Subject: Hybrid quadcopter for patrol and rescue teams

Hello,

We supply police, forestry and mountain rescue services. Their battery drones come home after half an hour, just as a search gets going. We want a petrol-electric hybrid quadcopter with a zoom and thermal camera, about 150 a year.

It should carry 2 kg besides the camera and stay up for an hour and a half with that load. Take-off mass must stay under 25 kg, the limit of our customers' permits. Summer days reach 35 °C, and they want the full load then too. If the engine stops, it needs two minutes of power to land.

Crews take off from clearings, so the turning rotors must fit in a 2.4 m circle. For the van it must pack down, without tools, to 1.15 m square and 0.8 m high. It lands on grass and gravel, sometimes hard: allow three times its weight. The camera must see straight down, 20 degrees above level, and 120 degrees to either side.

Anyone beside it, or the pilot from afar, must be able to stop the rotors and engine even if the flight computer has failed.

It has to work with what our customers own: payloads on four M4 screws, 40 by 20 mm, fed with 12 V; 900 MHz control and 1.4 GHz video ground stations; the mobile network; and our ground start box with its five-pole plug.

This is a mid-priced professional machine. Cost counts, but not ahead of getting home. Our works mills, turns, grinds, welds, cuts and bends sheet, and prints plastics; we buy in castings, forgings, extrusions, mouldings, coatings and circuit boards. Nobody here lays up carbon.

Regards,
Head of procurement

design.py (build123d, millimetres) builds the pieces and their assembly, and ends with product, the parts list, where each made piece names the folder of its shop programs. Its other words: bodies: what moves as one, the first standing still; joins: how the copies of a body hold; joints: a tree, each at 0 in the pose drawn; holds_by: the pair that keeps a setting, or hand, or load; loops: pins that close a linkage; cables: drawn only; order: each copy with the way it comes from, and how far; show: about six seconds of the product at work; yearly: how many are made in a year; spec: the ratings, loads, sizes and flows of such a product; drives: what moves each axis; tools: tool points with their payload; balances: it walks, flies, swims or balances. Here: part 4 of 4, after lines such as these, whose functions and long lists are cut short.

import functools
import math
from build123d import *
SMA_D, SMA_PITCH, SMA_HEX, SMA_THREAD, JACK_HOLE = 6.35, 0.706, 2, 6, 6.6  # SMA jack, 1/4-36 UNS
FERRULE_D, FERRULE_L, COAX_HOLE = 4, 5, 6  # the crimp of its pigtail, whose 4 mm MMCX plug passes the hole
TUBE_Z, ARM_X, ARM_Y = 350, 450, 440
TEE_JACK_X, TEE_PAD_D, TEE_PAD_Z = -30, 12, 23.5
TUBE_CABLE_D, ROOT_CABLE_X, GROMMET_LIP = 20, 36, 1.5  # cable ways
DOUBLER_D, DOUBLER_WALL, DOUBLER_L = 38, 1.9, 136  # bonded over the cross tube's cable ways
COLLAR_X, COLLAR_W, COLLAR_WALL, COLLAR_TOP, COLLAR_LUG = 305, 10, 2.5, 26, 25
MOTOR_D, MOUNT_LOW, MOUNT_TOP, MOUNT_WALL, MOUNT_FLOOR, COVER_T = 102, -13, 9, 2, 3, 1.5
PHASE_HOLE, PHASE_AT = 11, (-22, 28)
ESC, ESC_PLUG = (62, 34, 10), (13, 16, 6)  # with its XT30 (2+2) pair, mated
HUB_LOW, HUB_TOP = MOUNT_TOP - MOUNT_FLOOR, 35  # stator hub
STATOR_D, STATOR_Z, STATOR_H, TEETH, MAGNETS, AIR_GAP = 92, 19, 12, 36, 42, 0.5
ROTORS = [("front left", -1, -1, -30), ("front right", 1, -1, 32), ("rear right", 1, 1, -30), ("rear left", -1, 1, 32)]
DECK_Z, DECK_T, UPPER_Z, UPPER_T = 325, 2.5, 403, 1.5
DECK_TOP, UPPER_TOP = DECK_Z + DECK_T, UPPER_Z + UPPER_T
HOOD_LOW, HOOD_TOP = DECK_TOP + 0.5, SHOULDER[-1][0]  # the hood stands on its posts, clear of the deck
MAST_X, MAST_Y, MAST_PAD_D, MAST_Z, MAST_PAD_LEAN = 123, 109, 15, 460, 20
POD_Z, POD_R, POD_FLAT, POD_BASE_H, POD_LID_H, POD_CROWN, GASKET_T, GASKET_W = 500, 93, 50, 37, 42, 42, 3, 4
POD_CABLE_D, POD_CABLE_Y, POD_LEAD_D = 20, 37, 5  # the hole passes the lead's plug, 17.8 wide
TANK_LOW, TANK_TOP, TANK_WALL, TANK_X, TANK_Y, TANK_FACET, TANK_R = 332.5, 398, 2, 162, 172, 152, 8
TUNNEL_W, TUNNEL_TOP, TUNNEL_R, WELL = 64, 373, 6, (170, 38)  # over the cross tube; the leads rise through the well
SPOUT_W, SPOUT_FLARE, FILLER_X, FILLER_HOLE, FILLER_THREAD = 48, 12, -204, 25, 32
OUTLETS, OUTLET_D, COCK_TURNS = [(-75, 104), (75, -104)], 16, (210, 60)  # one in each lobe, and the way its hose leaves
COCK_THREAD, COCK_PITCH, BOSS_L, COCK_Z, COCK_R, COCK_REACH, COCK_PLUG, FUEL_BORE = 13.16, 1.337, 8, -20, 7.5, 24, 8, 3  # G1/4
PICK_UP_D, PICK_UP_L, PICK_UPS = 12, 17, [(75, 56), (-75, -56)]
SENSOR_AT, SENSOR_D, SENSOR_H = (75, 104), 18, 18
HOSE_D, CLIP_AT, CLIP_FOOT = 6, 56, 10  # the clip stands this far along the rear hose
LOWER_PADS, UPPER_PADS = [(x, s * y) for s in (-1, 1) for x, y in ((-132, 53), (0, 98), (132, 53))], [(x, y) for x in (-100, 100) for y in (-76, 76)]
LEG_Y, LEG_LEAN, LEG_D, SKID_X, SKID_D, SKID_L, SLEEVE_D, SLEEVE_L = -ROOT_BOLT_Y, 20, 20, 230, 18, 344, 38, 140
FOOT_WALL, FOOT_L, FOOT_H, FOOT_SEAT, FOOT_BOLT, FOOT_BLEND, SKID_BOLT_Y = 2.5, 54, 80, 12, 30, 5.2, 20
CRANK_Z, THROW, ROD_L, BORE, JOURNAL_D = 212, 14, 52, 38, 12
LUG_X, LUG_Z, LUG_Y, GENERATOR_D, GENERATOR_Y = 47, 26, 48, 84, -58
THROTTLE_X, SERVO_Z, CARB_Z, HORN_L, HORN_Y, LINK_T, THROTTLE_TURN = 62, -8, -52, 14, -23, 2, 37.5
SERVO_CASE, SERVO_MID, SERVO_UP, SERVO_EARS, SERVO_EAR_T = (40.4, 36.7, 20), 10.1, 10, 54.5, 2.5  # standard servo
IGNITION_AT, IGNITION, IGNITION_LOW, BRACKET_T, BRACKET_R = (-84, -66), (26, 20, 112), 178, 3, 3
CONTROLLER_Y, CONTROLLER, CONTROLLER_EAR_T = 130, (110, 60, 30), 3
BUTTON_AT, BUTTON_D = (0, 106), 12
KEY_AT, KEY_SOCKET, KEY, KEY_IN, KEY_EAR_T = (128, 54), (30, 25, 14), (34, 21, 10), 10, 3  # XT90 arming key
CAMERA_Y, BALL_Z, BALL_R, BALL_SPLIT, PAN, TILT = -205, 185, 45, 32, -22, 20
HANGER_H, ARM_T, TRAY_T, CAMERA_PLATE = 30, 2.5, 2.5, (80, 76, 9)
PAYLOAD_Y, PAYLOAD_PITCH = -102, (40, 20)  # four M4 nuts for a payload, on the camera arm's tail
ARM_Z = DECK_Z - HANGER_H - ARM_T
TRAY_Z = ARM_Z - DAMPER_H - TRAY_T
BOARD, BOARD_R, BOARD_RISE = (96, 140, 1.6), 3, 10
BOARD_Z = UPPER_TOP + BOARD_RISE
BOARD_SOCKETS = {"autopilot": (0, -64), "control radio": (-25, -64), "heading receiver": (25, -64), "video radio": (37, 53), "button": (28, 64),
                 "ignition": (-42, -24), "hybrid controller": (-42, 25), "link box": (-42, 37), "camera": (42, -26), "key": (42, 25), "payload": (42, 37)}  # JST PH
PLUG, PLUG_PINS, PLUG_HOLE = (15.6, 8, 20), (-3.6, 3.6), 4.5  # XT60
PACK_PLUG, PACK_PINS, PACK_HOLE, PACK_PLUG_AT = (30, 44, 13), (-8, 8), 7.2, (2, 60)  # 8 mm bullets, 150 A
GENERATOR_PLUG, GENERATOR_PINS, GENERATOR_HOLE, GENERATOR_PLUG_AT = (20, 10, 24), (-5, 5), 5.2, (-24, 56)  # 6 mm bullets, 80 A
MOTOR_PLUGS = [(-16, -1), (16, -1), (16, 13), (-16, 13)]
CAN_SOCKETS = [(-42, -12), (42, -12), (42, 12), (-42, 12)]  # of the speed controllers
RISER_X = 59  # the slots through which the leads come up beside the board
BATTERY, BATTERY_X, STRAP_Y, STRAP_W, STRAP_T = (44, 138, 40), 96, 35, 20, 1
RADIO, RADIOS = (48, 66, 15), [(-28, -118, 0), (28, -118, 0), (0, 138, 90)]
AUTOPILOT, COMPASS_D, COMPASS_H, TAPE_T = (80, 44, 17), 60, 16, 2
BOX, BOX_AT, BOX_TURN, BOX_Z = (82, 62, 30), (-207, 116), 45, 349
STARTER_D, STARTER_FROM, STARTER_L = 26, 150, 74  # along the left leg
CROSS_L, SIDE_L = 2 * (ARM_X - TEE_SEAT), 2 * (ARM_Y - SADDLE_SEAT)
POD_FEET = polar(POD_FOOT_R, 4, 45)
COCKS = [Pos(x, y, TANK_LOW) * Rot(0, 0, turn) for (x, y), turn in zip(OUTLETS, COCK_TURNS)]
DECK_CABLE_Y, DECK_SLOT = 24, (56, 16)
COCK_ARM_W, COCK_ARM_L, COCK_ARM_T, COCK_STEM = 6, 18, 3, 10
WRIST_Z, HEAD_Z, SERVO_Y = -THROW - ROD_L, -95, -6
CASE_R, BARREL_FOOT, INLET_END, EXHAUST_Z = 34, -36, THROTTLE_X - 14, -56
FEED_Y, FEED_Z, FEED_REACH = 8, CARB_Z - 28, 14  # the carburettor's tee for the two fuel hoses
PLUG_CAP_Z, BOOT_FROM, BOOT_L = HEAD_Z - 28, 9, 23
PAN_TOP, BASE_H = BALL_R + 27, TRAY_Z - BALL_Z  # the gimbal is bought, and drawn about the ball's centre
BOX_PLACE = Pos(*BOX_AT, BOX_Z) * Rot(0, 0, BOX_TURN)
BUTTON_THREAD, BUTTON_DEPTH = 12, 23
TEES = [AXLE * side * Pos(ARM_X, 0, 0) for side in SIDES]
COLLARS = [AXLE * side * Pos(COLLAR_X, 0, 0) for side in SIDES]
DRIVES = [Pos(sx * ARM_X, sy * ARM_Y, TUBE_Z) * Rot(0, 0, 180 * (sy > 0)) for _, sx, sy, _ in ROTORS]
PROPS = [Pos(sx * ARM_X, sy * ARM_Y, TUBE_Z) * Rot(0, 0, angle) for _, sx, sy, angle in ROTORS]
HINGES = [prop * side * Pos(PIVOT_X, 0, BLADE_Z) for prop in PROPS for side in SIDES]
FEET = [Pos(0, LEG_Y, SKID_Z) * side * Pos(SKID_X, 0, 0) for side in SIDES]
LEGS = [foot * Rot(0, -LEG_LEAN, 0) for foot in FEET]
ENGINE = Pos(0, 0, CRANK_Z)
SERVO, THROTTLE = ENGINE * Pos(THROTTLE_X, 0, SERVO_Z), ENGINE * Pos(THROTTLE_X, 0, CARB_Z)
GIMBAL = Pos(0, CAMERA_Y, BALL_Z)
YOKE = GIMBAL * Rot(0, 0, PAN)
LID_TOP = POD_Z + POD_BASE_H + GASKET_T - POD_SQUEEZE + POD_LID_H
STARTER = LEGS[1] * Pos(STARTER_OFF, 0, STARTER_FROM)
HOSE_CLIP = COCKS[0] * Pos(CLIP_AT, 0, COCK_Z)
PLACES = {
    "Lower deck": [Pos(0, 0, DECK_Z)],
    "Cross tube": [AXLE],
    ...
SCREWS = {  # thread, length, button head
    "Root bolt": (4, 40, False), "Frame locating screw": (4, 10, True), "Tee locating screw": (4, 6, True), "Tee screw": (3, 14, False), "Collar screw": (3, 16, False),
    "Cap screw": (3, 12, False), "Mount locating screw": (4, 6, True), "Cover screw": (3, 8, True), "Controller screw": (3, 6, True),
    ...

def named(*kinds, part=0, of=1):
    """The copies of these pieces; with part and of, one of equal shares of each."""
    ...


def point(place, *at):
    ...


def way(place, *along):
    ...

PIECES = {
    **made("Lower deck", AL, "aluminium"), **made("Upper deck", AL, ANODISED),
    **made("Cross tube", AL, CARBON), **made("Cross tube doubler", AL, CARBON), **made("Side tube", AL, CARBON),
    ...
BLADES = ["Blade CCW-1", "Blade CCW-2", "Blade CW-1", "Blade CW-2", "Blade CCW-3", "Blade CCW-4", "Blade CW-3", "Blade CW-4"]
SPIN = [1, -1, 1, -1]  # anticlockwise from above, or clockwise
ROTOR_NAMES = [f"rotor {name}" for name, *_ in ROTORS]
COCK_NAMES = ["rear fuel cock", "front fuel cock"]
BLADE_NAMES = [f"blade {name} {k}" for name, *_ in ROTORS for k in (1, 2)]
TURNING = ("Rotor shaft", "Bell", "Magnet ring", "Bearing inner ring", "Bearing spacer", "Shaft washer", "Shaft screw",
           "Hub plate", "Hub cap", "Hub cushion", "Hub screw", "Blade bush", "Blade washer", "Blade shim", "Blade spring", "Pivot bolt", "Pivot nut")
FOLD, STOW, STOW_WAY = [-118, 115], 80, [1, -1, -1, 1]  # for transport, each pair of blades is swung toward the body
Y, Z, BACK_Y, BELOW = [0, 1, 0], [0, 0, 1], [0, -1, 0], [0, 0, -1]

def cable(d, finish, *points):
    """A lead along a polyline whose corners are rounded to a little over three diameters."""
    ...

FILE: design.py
# Supply rails
#   48 V bus, 50 A steady and 125 A for seconds. The generator feeds it through the hybrid controller, two 10 AWG silicone cores, the 80 A plug J1 and the 80 A fuse F1.
#       The 12S saddle pack feeds it through two 8 AWG cores, the 150 A plug J2 and the 70 A fuses F2 and F3, which lie side by side.
#   Each speed controller, 12 A in hover and 31 A peak, has its own switch of four transistors (Q11 to Q26), 40 A fuse (F4 to F7), plug (J4 to J7) and twin 16 AWG lead.
#       J18 to J21 command them; each drives its stator by three 16 AWG cores and feeds its light.
#   48 V keyed, 1 A: from the bus through F8 and the arming key on J16, which is the main switch. Without it the rotors' switches are open and no converter runs.
#       U1, 12 V 3 A: video radio, link box, camera with its gimbal motors and encoders, and the payload socket J22.
#       U2, 5 V 3 A: autopilot with compass, and heading receiver. U3, 5 V 1.5 A: the autopilot's second supply input. U4, 12 V 0.6 A: control radio.
#       Each converter has its own fuse. The hybrid controller feeds and commands the throttle servo, and feeds and reads the level sensor.
#   48 V armed: from the keyed rail through the stop button on J9. It holds the rotors' switches shut through Q2, and feeds the ignition through U5, 12 V 0.6 A, and Q1.
#   Stop: the button or the key takes the current from all four rotors and from the ignition, whatever the autopilot does.
#       From afar the control radio's two switch outputs do the same through Q3 (engine; the pack then carries the rotors for three minutes) and Q4 (rotors).
#   A CAN bus on the board joins the autopilot to the speed controllers, the hybrid controller, the radios and the camera. The engine's fan is on its crankshaft.
# Fuel: a weighted pick-up follows the petrol in each lobe. Their hoses meet 200 mm under the tank, so the wet one keeps the carburettor's tee full when the other runs dry.
# The last four entries are those hoses
RUBBER, RED, HOSE, BRAID = "black rubber", "#b3261e rubber", "#a9d18e rubber", "#9fb0c8 rubber"
LEAD_Z, UNDER_Z, BOARD_TOP, CAN_OFF, PAIR = UPPER_TOP + 5, DECK_Z - 12, BOARD_Z + BOARD[2], 4.2, 4.5
PLUG_END, PACK_Z, WELL_LOW, WELL_TOP = BOARD_TOP + PLUG[2], BOARD_TOP + PACK_PLUG[2] / 2, TUNNEL_TOP + 1, TANK_TOP - 2
RADIO_Y, CONTROLLER_FRONT, JACK_END = RADIOS[0][1] + RADIO[1] / 2, CONTROLLER_Y - CONTROLLER[1] / 2, SMA_THREAD + FERRULE_L
GENERATOR_LANES = [(-RISER_X - 3, 15), (-RISER_X + 2.5, 14)]


def riser(socket, lane, x, top=BOARD_TOP, rise=18, lower=0):
    """From a socket on the board, over in a loop, and down through the riser slot, the tank's well and the lower deck's slot at x."""
    y = math.copysign(DECK_CABLE_Y, lane[1])
    return [(*socket, top), (*socket, top + rise), (*lane, top + rise), (*lane, WELL_TOP - lower), (x, lane[1], WELL_LOW - lower), (x, y, TUBE_Z + 4), (x, y, UNDER_Z)]


CABLES = [
    *(cable(6, RUBBER, point(drive, 0, ESC[1] / 2 + ESC_PLUG[1], -6.5), (sx * ARM_X, sy * 360, TUBE_Z - 6.5), (sx * ARM_X, sy * 80, TUBE_Z), (sx * ARM_X, sy * PAIR, TUBE_Z),
            (sx * ROOT_CABLE_X, sy * PAIR, TUBE_Z), (sx * ROOT_CABLE_X, sy * PAIR, TUBE_Z + 28), (sx * RISER_X, sy * PAIR, TANK_TOP + 1), (sx * RISER_X, sy * PAIR, PLUG_END + 20), (*plug, PLUG_END + 20), (*plug, PLUG_END))
      for drive, plug, (_, sx, sy, _) in zip(DRIVES, MOTOR_PLUGS, ROTORS)),
    *(cable(2, RUBBER, (sx * (ARM_X + CAN_OFF), sy * (ARM_Y - ESC[1] / 2 - ESC_PLUG[1]), TUBE_Z - 6.5), (sx * (ARM_X + CAN_OFF), sy * 360, TUBE_Z - 6.5), (sx * ARM_X, sy * 80, TUBE_Z + CAN_OFF),
            (sx * ARM_X, sy * PAIR, TUBE_Z + CAN_OFF), (sx * 50, sy * PAIR, TUBE_Z + CAN_OFF), (sx * (ROOT_CABLE_X + CAN_OFF), sy * PAIR, TUBE_Z + 14), (sx * (ROOT_CABLE_X + CAN_OFF), sy * PAIR, WELL_LOW),
            (sx * RISER_X, sy * 9, WELL_TOP - 4), (sx * RISER_X, sy * 9, BOARD_TOP + 15), (*socket, BOARD_TOP + 15), (*socket, BOARD_TOP)) for socket, (_, sx, sy, _) in zip(CAN_SOCKETS, ROTORS)),
    *(cable(3, RED, *(point(drive, PHASE_AT[0] + 3.1 * k, y, z) for y, z in ((ESC[1] / 2, -9), (PHASE_AT[1], -9), (PHASE_AT[1], STATOR_Z - 2.5)))) for drive in DRIVES for k in (-1, 0, 1)),
    *(cable(1.5, RUBBER, point(drive, 0, -ESC[1] / 2, -9), point(drive, 0, 12 - MOTOR_D / 2, -9)) for drive in DRIVES),
    *(cable(2, RUBBER, (s * start, 0, TUBE_Z + up * end), (s * start, 0, TUBE_Z + up * run), (s * rise, 0, TUBE_Z + up * run), (s * rise, 0, WELL_LOW + 2), (s * rise, -lane, WELL_LOW + 9), (s * (RISER_X - 4), -lane, WELL_TOP - 3),
            (s * (RISER_X - 4), -lane, LEAD_Z + up), (s * 24, -42 + up * 3, LEAD_Z + up), (radio + s * 8, -70, LEAD_Z + up), (radio + s * 8, RADIO_Y, LEAD_Z + up))
      for s in (-1, 1) for start, up, end, run, rise, lane, radio in ((COLLAR_X, 1, COLLAR_TOP - JACK_END, 8, 42.5, 14, RADIOS[1][0]), (ARM_X + TEE_JACK_X, -1, TEE_PAD_Z - JACK_END, 6, 29.5, 17, RADIOS[0][0]))),
    *(cable(6.5, finish, (s * BATTERY_X, BATTERY[1] / 2, PACK_Z + 2), (s * BATTERY_X, 120, PACK_Z + 2), (PACK_PLUG_AT[0] + pin, 120, PACK_Z + 2), (PACK_PLUG_AT[0] + pin, PACK_PLUG_AT[1] + PACK_PLUG[1] - 7, PACK_Z + 2))
      for s, pin, finish in zip((-1, 1), PACK_PINS, (RUBBER, RED))),
    cable(6.5, RED, *((s * (BATTERY_X - 12), y, PACK_Z + 13) for s, y in ((-1, BATTERY[1] / 2), (-1, 92), (1, 92), (1, BATTERY[1] / 2)))),  # joins the pack's halves
    *(cable(4.5, RUBBER, (x, 0, CRANK_Z + LUG_Z + 4), (x, 0, CRANK_Z + 66), (x, 66, CRANK_Z + 66), (x, 86, DECK_Z - 24), (x, CONTROLLER_FRONT, DECK_Z - 24)) for x in (21, 26, 31)),
    *(cable(5.5, finish, *riser((GENERATOR_PLUG_AT[0] + pin, GENERATOR_PLUG_AT[1]), lane, x, BOARD_TOP + GENERATOR_PLUG[2], lower=lower), (x, CONTROLLER_FRONT, UNDER_Z))
      for pin, lane, x, lower, finish in zip(GENERATOR_PINS, GENERATOR_LANES, (-4, 3), (5, 1), (RED, RUBBER))),
    cable(3, RED, *riser(BOARD_SOCKETS["key"], (RISER_X + 3, 14), 18), (18, KEY_AT[1] + 2, UNDER_Z), (70, KEY_AT[1] + 2, UNDER_Z), (96, KEY_AT[1], DECK_Z - 7), (KEY_AT[0] - KEY_SOCKET[0] / 2, KEY_AT[1], DECK_Z - 7)),

    # the leads to the hood and the pod lie in loops, so that the hood lifts clear with them plugged in
    cable(POD_LEAD_D, RUBBER, (*BOARD_SOCKETS["autopilot"], BOARD_TOP), (*BOARD_SOCKETS["autopilot"], 450), (-44, -120, 450), (30, -128, 452), (30, -56, 457), (0, -20, 457), (0, POD_CABLE_Y, 457),
          (0, POD_CABLE_Y, POD_Z + 20), (0, AUTOPILOT[1] / 2 - 3, POD_Z + 20)),
    cable(2, RUBBER, (*BUTTON_AT, HOOD_TOP - BUTTON_DEPTH), (*BUTTON_AT, 446), (56, 116, 452), (90, 100, 464), (90, 64, 464), (*BOARD_SOCKETS["button"], 464), (*BOARD_SOCKETS["button"], BOARD_TOP)),
    *(cable(2, RUBBER, (s * MAST_X, MAST_Y, MAST_Z - JACK_END), (s * MAST_X, MAST_Y, 438), (s * 148, 64, 430), (s * 148, 0, 424), (s * 126, 0, 416), (s * 126, 80, LEAD_Z + 2), (s * 60, RADIOS[2][1], LEAD_Z + 2),
            (s * RADIO[1] / 2, RADIOS[2][1], LEAD_Z + 2)) for s in (-1, 1)),
    cable(2.5, RUBBER, (0, -COMPASS_D / 2, LID_TOP - 10), (0, -44, LID_TOP - 10), (0, -44, POD_Z + 12), (0, -AUTOPILOT[1] / 2, POD_Z + 12)),
    *(cable(3, RUBBER, (*BOARD_SOCKETS[name], BOARD_TOP), (*BOARD_SOCKETS[name], 436), (x, y + 15, 436), (x, y + 15, UPPER_TOP + RADIO[2] - 2)) for name, (x, y, _) in zip(("control radio", "heading receiver"), RADIOS)),
    cable(3, RUBBER, (*BOARD_SOCKETS["video radio"], BOARD_TOP), (*BOARD_SOCKETS["video radio"], 442), (20, RADIOS[2][1], 442), (20, RADIOS[2][1], UPPER_TOP + RADIO[2])),
    cable(2.5, RUBBER, *riser(BOARD_SOCKETS["ignition"], (-RISER_X - 4.5, -11), -18, lower=2), (-18, IGNITION_AT[1], UNDER_Z), (*IGNITION_AT, UNDER_Z - 3), (*IGNITION_AT, IGNITION_LOW + IGNITION[2])),
    cable(2, RUBBER, (IGNITION_AT[0] + IGNITION[0] / 2, IGNITION_AT[1], CRANK_Z + 8), (-58, IGNITION_AT[1], CRANK_Z + 8), (-52, -18, CRANK_Z + 8), (1 - CASE_R, -18, CRANK_Z + 8)),  # to the Hall sensor that times the spark
    cable(3, RUBBER, *riser(BOARD_SOCKETS["camera"], (RISER_X + 4.5, -11), 8), (0, -110, UNDER_Z), (0, CAMERA_Y, UNDER_Z), (0, CAMERA_Y, TRAY_Z)),
    cable(2.5, RUBBER, *riser(BOARD_SOCKETS["payload"], (RISER_X + 4.5, 17.2), 24), (12.5, PAYLOAD_Y, UNDER_Z), (12.5, PAYLOAD_Y, ARM_Z + ARM_T)),  # ends beside the payload nuts, ready for the payload's plug
    cable(3, RUBBER, (*BOARD_SOCKETS["link box"], BOARD_TOP), (*BOARD_SOCKETS["link box"], BOARD_TOP + 14), (-58, 46, BOARD_TOP + 42), *riser(BOARD_SOCKETS["link box"], (-RISER_X - 4.5, 10.5), -22, rise=42)[2:],
          (-22, 60, UNDER_Z), (-70, 66, UNDER_Z), (-110, 100, UNDER_Z - 18), point(BOX_PLACE, 70, 8, UNDER_Z - BOX_Z), point(BOX_PLACE, 70, 8, 15), point(BOX_PLACE, BOX[0] / 2, 8, 15)),
    cable(2, RUBBER, *riser(BOARD_SOCKETS["hybrid controller"], (-RISER_X + 4.5, 10.5), -16), (-16, CONTROLLER_FRONT, UNDER_Z)),
    cable(2, RUBBER, (39, CONTROLLER_FRONT, DECK_Z - 16), (39, 84, DECK_Z - 16), (72, 70, 270), point(SERVO, SERVO_MID, 45, 0), point(SERVO, SERVO_MID, SERVO_Y - SERVO_UP + SERVO_CASE[1], 0)),
    cable(2, RUBBER, (*SENSOR_AT, TANK_LOW - BOSS_L - SENSOR_H), (*SENSOR_AT, 296), (SENSOR_AT[0], CONTROLLER_Y, 308), (CONTROLLER[0] / 2, CONTROLLER_Y, 308)),
    cable(3, RUBBER, point(STARTER, 0, 0, STARTER_L + 48), point(STARTER, 0, 0, STARTER_L + 66), (-135, 30, 302), (-100, CONTROLLER_Y, 304), (-CONTROLLER[0] / 2, CONTROLLER_Y, 306)),
    cable(5, BRAID, point(ENGINE, -BOOT_FROM - BOOT_L, 0, PLUG_CAP_Z), (-58, 0, 86), (-84, -25, 108), (*IGNITION_AT, 146), (*IGNITION_AT, IGNITION_LOW)),
    *(cable(4, HOSE, (x, y, TANK_LOW + COCK_STEM), (x, y, TANK_LOW + 24), (x / 4, 0.9 * y, TANK_LOW + 22), point(pick_up, -35, 0, 0), point(pick_up)) for (x, y), pick_up in zip(OUTLETS, PLACES["Fuel pick-up"])),
    cable(HOSE_D, HOSE, point(COCKS[0], COCK_REACH, 0, COCK_Z), point(HOSE_CLIP, 31, 0, 0), (-160, 60, 264), (-147, 80, 200), (-109, 82, 148), (-70, 78, 130), (-16, 78, 122),
          point(ENGINE, THROTTLE_X, 68, FEED_Z), point(ENGINE, THROTTLE_X, FEED_Y + FEED_REACH, FEED_Z)),
    cable(HOSE_D, HOSE, point(COCKS[1], COCK_REACH, 0, COCK_Z), point(COCKS[1], 46, 0, COCK_Z), (100, -64, 190), point(ENGINE, THROTTLE_X, -52, FEED_Z), point(ENGINE, THROTTLE_X, FEED_Y - FEED_REACH, FEED_Z)),
]


def put(copies, along=None, travel=None, **more):
    return {"put": copies, **({"from": along, "travel": travel} if along else {}), **more}


def group(name, steps, along, travel):
    return [{"group": name, "steps": steps}, put([f"@{name}"], along, travel)]


def bolts(kind, part=0, of=1, travel=None):
    """Steps for screws and nuts, each along its own axis; those that come the same way go in together."""
    copies, ways = named(kind, part=part, of=of), {}
    for copy in copies:
        ways.setdefault(tuple(way(PLACES[kind][int(copy.rpartition("-")[2]) - 1], 0, 0, 1)), []).append(copy)
    return [put(same, list(along), travel or (SCREWS[kind][1] + 2 if kind in SCREWS else 9)) for along, same in ways.items()]


def landing_gear():
    steps = [put(named("Brace"))]
    for k, (foot, leg) in enumerate(zip(FEET, LEGS)):
        one = lambda *kinds: named(*kinds, part=k, of=2)
        steps += [put(one("Foot tee"), way(foot, 1, 0, 0), 40), put(one("Skid"), Y, SKID_L), put(one("Leg"), way(leg, 0, 0, 1), FOOT_H), put(one("Leg socket"), way(leg, 0, 0, 1), 40),
                  put(one("Skid sleeve")[:1], way(foot, 0, -1, 0), SLEEVE_L + 5), put(one("Skid sleeve")[1:], way(foot, 0, 1, 0), SLEEVE_L + 5)]
    return steps + [step for kind in ("Foot bolt", "Foot nut", "Leg bolt", "Pinch screw", "Leg nut") for step in bolts(kind)]


def drive(k):
    one = lambda *kinds: named(*kinds, part=k, of=4)
    bearings = list(zip(one("Bearing outer ring"), one("Bearing inner ring")))
    return [put(one("Motor mount")), put(one("Stator hub"), Z, 20), *bolts("Stator screw", k, 4), put(list(bearings[0]), BELOW, 30), put(one("Bearing spacer"), Z, 30),
            put(list(bearings[1]), Z, 15), put(one("Stator", "Stator winding"), Z, 25),
            *group(f"bell {k + 1}", [put(one("Bell")), put(one("Rotor shaft"), Z, 55), put(one("Magnet ring"), BELOW, 10)], Z, 35),
            put(one("Shaft washer"), BELOW, 25), *bolts("Shaft screw", k, 4, 25),
            *group(f"cover {k + 1}", [put(one("Mount cover")), put(one("Speed controller", "Navigation light"), Z, 10), *bolts("Controller screw", k, 4)], BELOW, 20), *bolts("Cover screw", k, 4)]


def propeller(k):
    one = lambda *kinds: named(*kinds, part=k, of=4)
    return [put(one("Hub plate")), put(one("Hub cushion"), Z, 20), put(one("Blade bush"), Z, 20), put(one("Blade washer")[::2], Z, 20), put(BLADES[2 * k:2 * k + 2], Z, 20),
            put(one("Blade washer")[1::2], Z, 10), put(one("Blade shim"), Z, 10), put(one("Blade spring"), Z, 10), put(one("Hub cap"), Z, 10), *bolts("Pivot bolt", k, 4), *bolts("Pivot nut", k, 4)]


def pod():
    return [put(named("Pod base")), put(["Pod grommet-2"], BELOW, 8), put(named("Vent membrane"), Z, 45), *bolts("Pod insert", 0, 2), put(named("Pod leg"), BELOW, 10), *bolts("Pod screw", 0, 2),
            put(["Mounting foam-1"], Z, 45), put(named("Autopilot"), Z, 45), put(named("Pod gasket"), Z, 10),
            *group("pod lid", [put(named("Pod lid")), *bolts("Pod insert", 1, 2), put(["Mounting foam-2"], BELOW, 45), put(named("Compass"), BELOW, 45)], Z, 20), *bolts("Pod screw", 1, 2, 40)]


def catches(of):
    """Spacer, washer and bolt come straight from below, into a clinch nut."""
    return [put(named(f"{of} catch spacer"), BELOW, 30), put(named(f"{of} catch washer"), BELOW, 10), *bolts(f"{of} catch bolt")]


def through_filler(copy, at):
    """A pick-up is let in through the filler hole, and over the tunnel into its lobe."""
    x, y, z = point(at, PICK_UP_L / 2, 0, 0)
    bridge = -(WELL[0] / 2 + TANK_X) / 2
    return put([copy], path=[[0, 0, (TUNNEL_TOP + TANK_TOP) / 2 - z], [bridge - x, 0, 0], [0, -y, 0], [FILLER_X - bridge, 0, 0], [0, 0, 30]])


ENGINE_UNIT = named("Crankcase", "Cylinder", "Carburettor", "Crankshaft", "Connecting rod", "Piston", "Generator stator", "Generator rotor", "Starter housing", "Cooling fan", "Cooling cowl",
                    "Air filter", "Silencer", "Exhaust stub", "Plug cap", "Plug boot", "Throttle lever")
CAMERA_UNIT = named("Gimbal base", "Gimbal yoke", "Camera ball", "Camera face", "Zoom lens", "Thermal lens")
ORDER = [
    put(named("Lower deck")), put(named("Deck grommet"), BELOW, 8), put(named("Deck nut M3", "Deck nut M4", "Deck nut M6", "Engine catch nut"), Z, 5), put(["Frame locating screw-1"], BELOW, 12),
    *group("landing gear", landing_gear(), BELOW, 20), *bolts("Socket screw"),
    # the engine's mounts, cradle and catches go on and come off from below, with the tank and the spar in place
    *(put(named("Engine mount rubber", "Engine mount plate", "Engine mount stud", part=k, of=4), BELOW, 12) for k in range(4)), put(named("Engine cradle"), BELOW, 10), *bolts("Engine mount screw", travel=90), *catches("Engine"),
    {"group": "engine", "steps": [put(ENGINE_UNIT), put(named("Throttle servo", "Servo horn"), BACK_Y, 45), *bolts("Servo screw"), put(named("Throttle link"), BACK_Y, 15), *bolts("Link pin")]},
    put(["@engine"], path=[[0, 0, -32], [0, 200, 0]]), *bolts("Engine screw"),
    *group("ignition", [put(named("Ignition bracket")), put(named("Ignition module"), BACK_Y, 20), *bolts("Ignition screw")], BACK_Y, 150), *bolts("Bracket screw", travel=160),
    put(named("Hybrid controller"), BELOW, 20), *bolts("Rectifier screw", travel=40), put(named("Key socket", "Arming key"), BELOW, 20), *bolts("Key screw", travel=25), put(named("Hose clip"), BELOW, 10), *bolts("Clip screw", travel=25),
    *group("camera", [put(named("Camera arm")), put(named("Payload nut", "Camera catch nut"), Z, 5), put(named("Camera mount rubber"), BELOW, 8), put(named("Camera tray"), BELOW, 8), *catches("Camera"),
                      put(CAMERA_UNIT, BELOW, 15), *bolts("Gimbal screw", travel=25), put(named("Camera standoff"), Z, 10), *bolts("Standoff screw", 1, 2)], BELOW, 20), *bolts("Standoff screw", 0, 2),
    put(named("Starter socket"), way(LEGS[1], 1, 0, 0), 30), put(named("Cable tie"), in_place="tied"),
    put(named("Root clamp"), Z, 10), *group("spar", [put(named("Cross tube")), put(named("Cross tube doubler"), [1, 0, 0], CROSS_L / 2 + DOUBLER_L), put(named("Root grommet"), Z, 15)], Z, 30),
    put(named("Root cap"), Z, 25), *bolts("Root bolt"), *bolts("Root nut"),
    # a jack's pigtail is fed into the tube only when its collar or tee is in place
    *(step for k, at in enumerate(COLLARS) for step in group(f"collar {k + 1}", [put([f"Antenna collar-{k + 1}"]), put([f"Jack nut-{k + 1}"], path=[[0, 0, -20], way(at, 30, 0, 0)])], way(at, 1, 0, 0), 150)),
    *bolts("Collar screw"), *bolts("Collar nut"), put(named("SMA jack")[2:4], Z, 15), put(named("Tee bottom"), BELOW, 25),
    *(step for k, at in enumerate(TEES) for step in group(f"side tube {k + 1}", [put([f"Side tube-{k + 1}"]), put([f"Side grommet-{k + 1}"], way(at, -1, 0, 0), 15)], Z, 25)),
    put(named("Tee top"), Z, 25), put(named("Frame locating screw")[1:], Z, 12), *bolts("Tee locating screw"), *bolts("Tee screw"), put(named("SMA jack")[:2], BELOW, 15),
    *(step for k in range(4) for step in group(f"drive {k + 1}", drive(k), Z, 40)), *bolts("Mount locating screw"), put(named("Mount cap"), BELOW, 25), *bolts("Cap screw"),
    put(named("Pillar"), Z, 10), *bolts("Pillar screw", 0, 2), put(named("Tank pad")[:len(LOWER_PADS)], Z, 10),
    *group("tank", [put(named("Tank")), *map(through_filler, named("Fuel pick-up"), PLACES["Fuel pick-up"]), put(named("Fitting bush"), BELOW, 10), put(named("Level sensor"), BELOW, 10),
                    *(put(named("Hose fitting", "Cock handle", part=k, of=2), BELOW, 22) for k in range(2)), put(named("Filler neck"), Z, 10), put(named("Filler cap"), Z, 20)], Z, 130),
    *group("upper deck", [put(named("Upper deck")), put(named("Riser grommet"), BELOW, 8), put(named("Pod post", "Board standoff", "Control radio", "Heading receiver", "Video radio"), Z, 10),
                          *bolts("Post screw"), *bolts("Radio screw"), *bolts("Board screw", 0, 2), put(named("Battery"), Z, 45), put(named("Battery strap"), in_place="threaded"),
                          put(named("Tank pad")[len(LOWER_PADS):], BELOW, 10)], Z, 40), *bolts("Pillar screw", 1, 2),
    *group("board", [put(named("Power board")), put(named("Power plug", "Generator plug", "Battery plug"), Z, 10)], Z, 65), *bolts("Board screw", 1, 2),
    *(step for k, along in enumerate((BACK_Y, Y)) for step in group(f"panel {k + 1}", [put(named("Lower panel", part=k, of=2)), *bolts("Panel insert", k, 2)], along, 140)),
    *group("link box", [put(named("Box bracket")), put(named("Link box"), Z, 10), *bolts("Box screw")], way(BOX_PLACE, 0, 1, 0), 80), *bolts("Box bracket screw", travel=30),
    *(put([copy], path=[[0, 0, -18], [x / 2, y / 2, 0]]) for copy, (x, y, _) in zip(named("Panel screw"), map(point, PLACES["Panel screw"]))),
    *group("hood", [put(named("Hood")), put(["Pod grommet-1"], Z, 8), put(named("Safety button"), Z, 25), put(named("Button nut"), BELOW, 25), put(named("SMA jack")[4:], Z, 15), put(named("Jack nut")[2:], BELOW, 40),
                    *group("pod", pod(), Z, 20), *bolts("Pod foot screw")], Z, 160),
    *(put([copy], path=[[0, 0, 12.5], [x / 2, y / 2, 0]]) for copy, (x, y) in zip(named("Thumb screw"), POD_FEET)),
    put(named("Whip antenna"), BELOW, 10), put(named("Satellite antenna", "Blade antenna"), Z, 12),
    *(step for k in range(4) for step in group(f"propeller {k + 1}", propeller(k), Z, 20)), *bolts("Hub screw"),
]


def joined(how, *kinds):
    """Each copy of the first piece with its share of the second."""
    first, second = (named(kind) for kind in kinds)
    return [[copy, second[k * len(second) // len(first)], how] for k, copy in enumerate(first)]


product = {
    "name": "Petrol-electric hybrid quadcopter",
    "yearly": 150,
    "pieces": PIECES,
    "bodies": {
        "frame": named("Lower deck"),
        **{name: named(*TURNING, part=k, of=4) for k, name in enumerate(ROTOR_NAMES)},
        **{name: [copy] for name, copy in zip(BLADE_NAMES, BLADES)},
        "crank": named("Crankshaft", "Generator rotor", "Cooling fan"), "rod": named("Connecting rod"), "piston": named("Piston"),
        "horn": ["Servo horn-1", "Link pin-1"], "link": named("Throttle link"), "throttle lever": ["Throttle lever-1", "Link pin-2"],
        "yoke": named("Gimbal yoke"), "ball": CAMERA_UNIT[2:], **{name: [copy] for name, copy in zip(COCK_NAMES, named("Cock handle"))}},
    # Every screw in a tapped hole goes in with medium thread-locker, the shaft and hub screws too; the joins leave it out
    "joins": [
        *joined("press", "Rotor shaft", "Bell"), *joined("glue", "Bearing outer ring", "Stator hub"),
        *(join for nut in ("Deck nut M3", "Deck nut M4", "Deck nut M6", "Engine catch nut") for join in joined("press", nut, "Lower deck")),
        *joined("press", "Camera catch nut", "Camera arm"), *joined("press", "Payload nut", "Camera arm"), *joined("snap", "Camera mount rubber", "Camera arm"), *joined("snap", "Camera mount rubber", "Camera tray"),
        *joined("glue", "Cross tube doubler", "Cross tube"), *joined("glue", "Leg", "Foot tee"), *joined("glue", "Skid", "Foot tee"), *joined("clamp", "Leg socket", "Leg"),
        *joined("glue", "Stator", "Stator hub"), *joined("glue", "Magnet ring", "Bell"), *joined("glue", "Navigation light", "Mount cover"), *joined("glue", "Skid sleeve", "Skid"),
        *joined("clamp", "Root cap", "Cross tube"), *joined("clamp", "Tee top", "Cross tube"), *joined("clamp", "Tee top", "Side tube"), *joined("clamp", "Antenna collar", "Cross tube"),
        *([f"Motor mount-{k + 1}", f"Side tube-{1 + (sx < 0)}", "clamp"] for k, (_, sx, _, _) in enumerate(ROTORS)),
        *joined("press", "Panel insert", "Lower panel"), *([copy, "Pod base-1" if k < 4 else "Pod lid-1", "press"] for k, copy in enumerate(named("Pod insert"))),
        *joined("weld", "Fitting bush", "Tank"), *joined("weld", "Filler neck", "Tank"), *joined("rests", "Fuel pick-up", "Tank"),
        *joined("press", "Arming key", "Key socket"), *joined("glue", "Vent membrane", "Pod base"),
        *joined("snap", "Root grommet", "Cross tube"), *joined("snap", "Side grommet", "Side tube"), *joined("snap", "Riser grommet", "Upper deck"),
        *joined("snap", "Deck grommet", "Lower deck"), ["Pod grommet-1", "Hood-1", "snap"], ["Pod grommet-2", "Pod base-1", "snap"],
        *([copy, "Lower deck-1" if k < len(LOWER_PADS) else "Upper deck-1", "glue"] for k, copy in enumerate(named("Tank pad"))),
        *([f"Mounting foam-{k}", copy, "glue"] for k, copy in ((1, "Pod base-1"), (1, "Autopilot-1"), (2, "Pod lid-1"), (2, "Compass-1"))),
        *joined("solder", "Power plug", "Power board"), *joined("solder", "Generator plug", "Power board"), *joined("solder", "Battery plug", "Power board"),
        *joined("tie", "Battery strap", "Battery"), *joined("tie", "Battery strap", "Upper deck"), ["Cable tie-1", "Leg-2", "tie"], ["Cable tie-1", "Starter socket-1", "tie"]],
    "joints": [
        *({"name": name, "type": "hinge", "on": "frame", "moves": name, "at": point(prop, 0, 0, HUB_TOP), "axis": [0, 0, spin]} for name, prop, spin in zip(ROTOR_NAMES, PROPS, SPIN)),
        *({"name": name, "type": "hinge", "on": ROTOR_NAMES[k // 2], "moves": name, "at": point(HINGES[k]), "axis": [0, 0, SPIN[k // 2]], "range": FOLD, "holds_by": [f"Blade washer-{2 * k + 2}", BLADES[k]]}
          for k, name in enumerate(BLADE_NAMES)),
        {"name": "crank", "type": "hinge", "on": "frame", "moves": "crank", "at": point(ENGINE), "axis": Y},
        {"name": "big end", "type": "hinge", "on": "crank", "moves": "rod", "at": point(ENGINE, 0, 0, -THROW), "axis": Y},
        {"name": "piston", "type": "slide", "on": "frame", "moves": "piston", "at": point(ENGINE, 0, 0, WRIST_Z), "axis": Z, "range": [0, 2 * THROW]},
        {"name": "throttle servo", "type": "hinge", "on": "frame", "moves": "horn", "at": point(SERVO, 0, HORN_Y, 0), "axis": Y, "range": [-THROTTLE_TURN, THROTTLE_TURN]},
        {"name": "throttle link", "type": "hinge", "on": "horn", "moves": "link", "at": point(SERVO, HORN_L, HORN_Y, 0), "axis": Y},
        {"name": "throttle", "type": "hinge", "on": "frame", "moves": "throttle lever", "at": point(THROTTLE, 0, HORN_Y, 0), "axis": Y},
        *({"name": name, "type": "hinge", "on": "frame", "moves": name, "at": point(cock, 0, 0, COCK_Z), "axis": way(cock, 0, 1, 0), "range": [0, 90], "holds_by": [f"Cock handle-{k + 1}", f"Hose fitting-{k + 1}"]}
          for k, (name, cock) in enumerate(zip(COCK_NAMES, COCKS))),
        {"name": "pan", "type": "hinge", "on": "frame", "moves": "yoke", "at": point(GIMBAL, 0, 0, PAN_TOP), "axis": Z, "range": [-150 - PAN, 150 - PAN]},
        {"name": "tilt", "type": "hinge", "on": "yoke", "moves": "ball", "at": point(GIMBAL), "axis": way(YOKE, 1, 0, 0), "range": [TILT - 25, TILT + 90]}],
    "loops": [{"between": ["rod", "piston"], "at": point(ENGINE, 0, 0, WRIST_Z), "axis": Y}, {"between": ["link", "throttle lever"], "at": point(THROTTLE, HORN_L, HORN_Y, 0), "axis": Y}],
    "drives": [
        # 100 rpm a volt is 0.095 N m an amp: 23 A of phase current rated and 42 A peak
        # A propeller lifts 53 N at 2,200 rpm and 2.1 N m, which hovers 21 kg on 2,250 W, and 100 N at 3,050 rpm and the peak torque
        *({"joint": name, "by": [f"Stator-{k + 1}", f"Magnet ring-{k + 1}"], "rated": 2.2, "peak": 4, "speed": 18300} for k, name in enumerate(ROTOR_NAMES)),
        # The piston drives the crank, 2,750 W at 10,500 rpm; the generator loads it, and drives it only to start
        {"joint": "crank", "by": ["Generator stator-1", "Generator rotor-1"], "rated": 2.5, "peak": 3, "speed": 63000},
        {"joint": "throttle servo", "by": ["Throttle servo-1", "Servo horn-1"], "rated": 0.13, "peak": 0.4, "speed": 400},
        {"joint": "pan", "by": ["Gimbal base-1", "Gimbal yoke-1"], "rated": 0.08, "peak": 0.15, "speed": 120},
        {"joint": "tilt", "by": ["Gimbal yoke-1", "Camera ball-1"], "rated": 0.05, "peak": 0.1, "speed": 120}],
    "tools": [{"on": "Camera arm-1", "at": [0, PAYLOAD_Y, ARM_Z], "payload_kg": 2}],
    "balances": True,
    "cables": CABLES,
    "order": ORDER,
    "show": [
        {"move": {"throttle servo": 30, "crank": 720}, "seconds": 0.8},
        {"move": {**{name: 720 for name in ROTOR_NAMES}, "crank": 2160, "throttle servo": -35, "pan": 80, "tilt": 50}, "seconds": 1.8, "steady": True},
        {"move": {**{name: 1440 for name in ROTOR_NAMES}, "crank": 3600, "throttle servo": -20, "pan": -70, "tilt": 90}, "seconds": 1.8, "steady": True},
        {"move": {**{name: 1800 for name in ROTOR_NAMES}, "crank": 4320, "throttle servo": 0, "pan": 0, "tilt": 0}, "seconds": 0.8, "steady": True},
        {"move": {name: STOW * STOW_WAY[k // 2] * (-1) ** k for k, name in enumerate(BLADE_NAMES)}, "seconds": 1}],
    "spec": {"grams": 13800, "volts": 48, "watts": 2400, "hot": {"Cylinder-1": 190, "Crankcase-1": 85, "Silencer-1": 350},
             "flows": [{"of": "petrol", "bar": 0.03, "in": [FILLER_X, 0, TANK_TOP + 10], "out": point(cock, COCK_REACH - 2, 0, COCK_Z), "open": {name: 0}, "shut": {name: 90}, "bore": 2.5}
                       for name, cock in zip(COCK_NAMES, COCKS)],
             "loads": [{"on": copy, "newtons": 100, "way": Z} for copy in named("Motor mount")]},
}
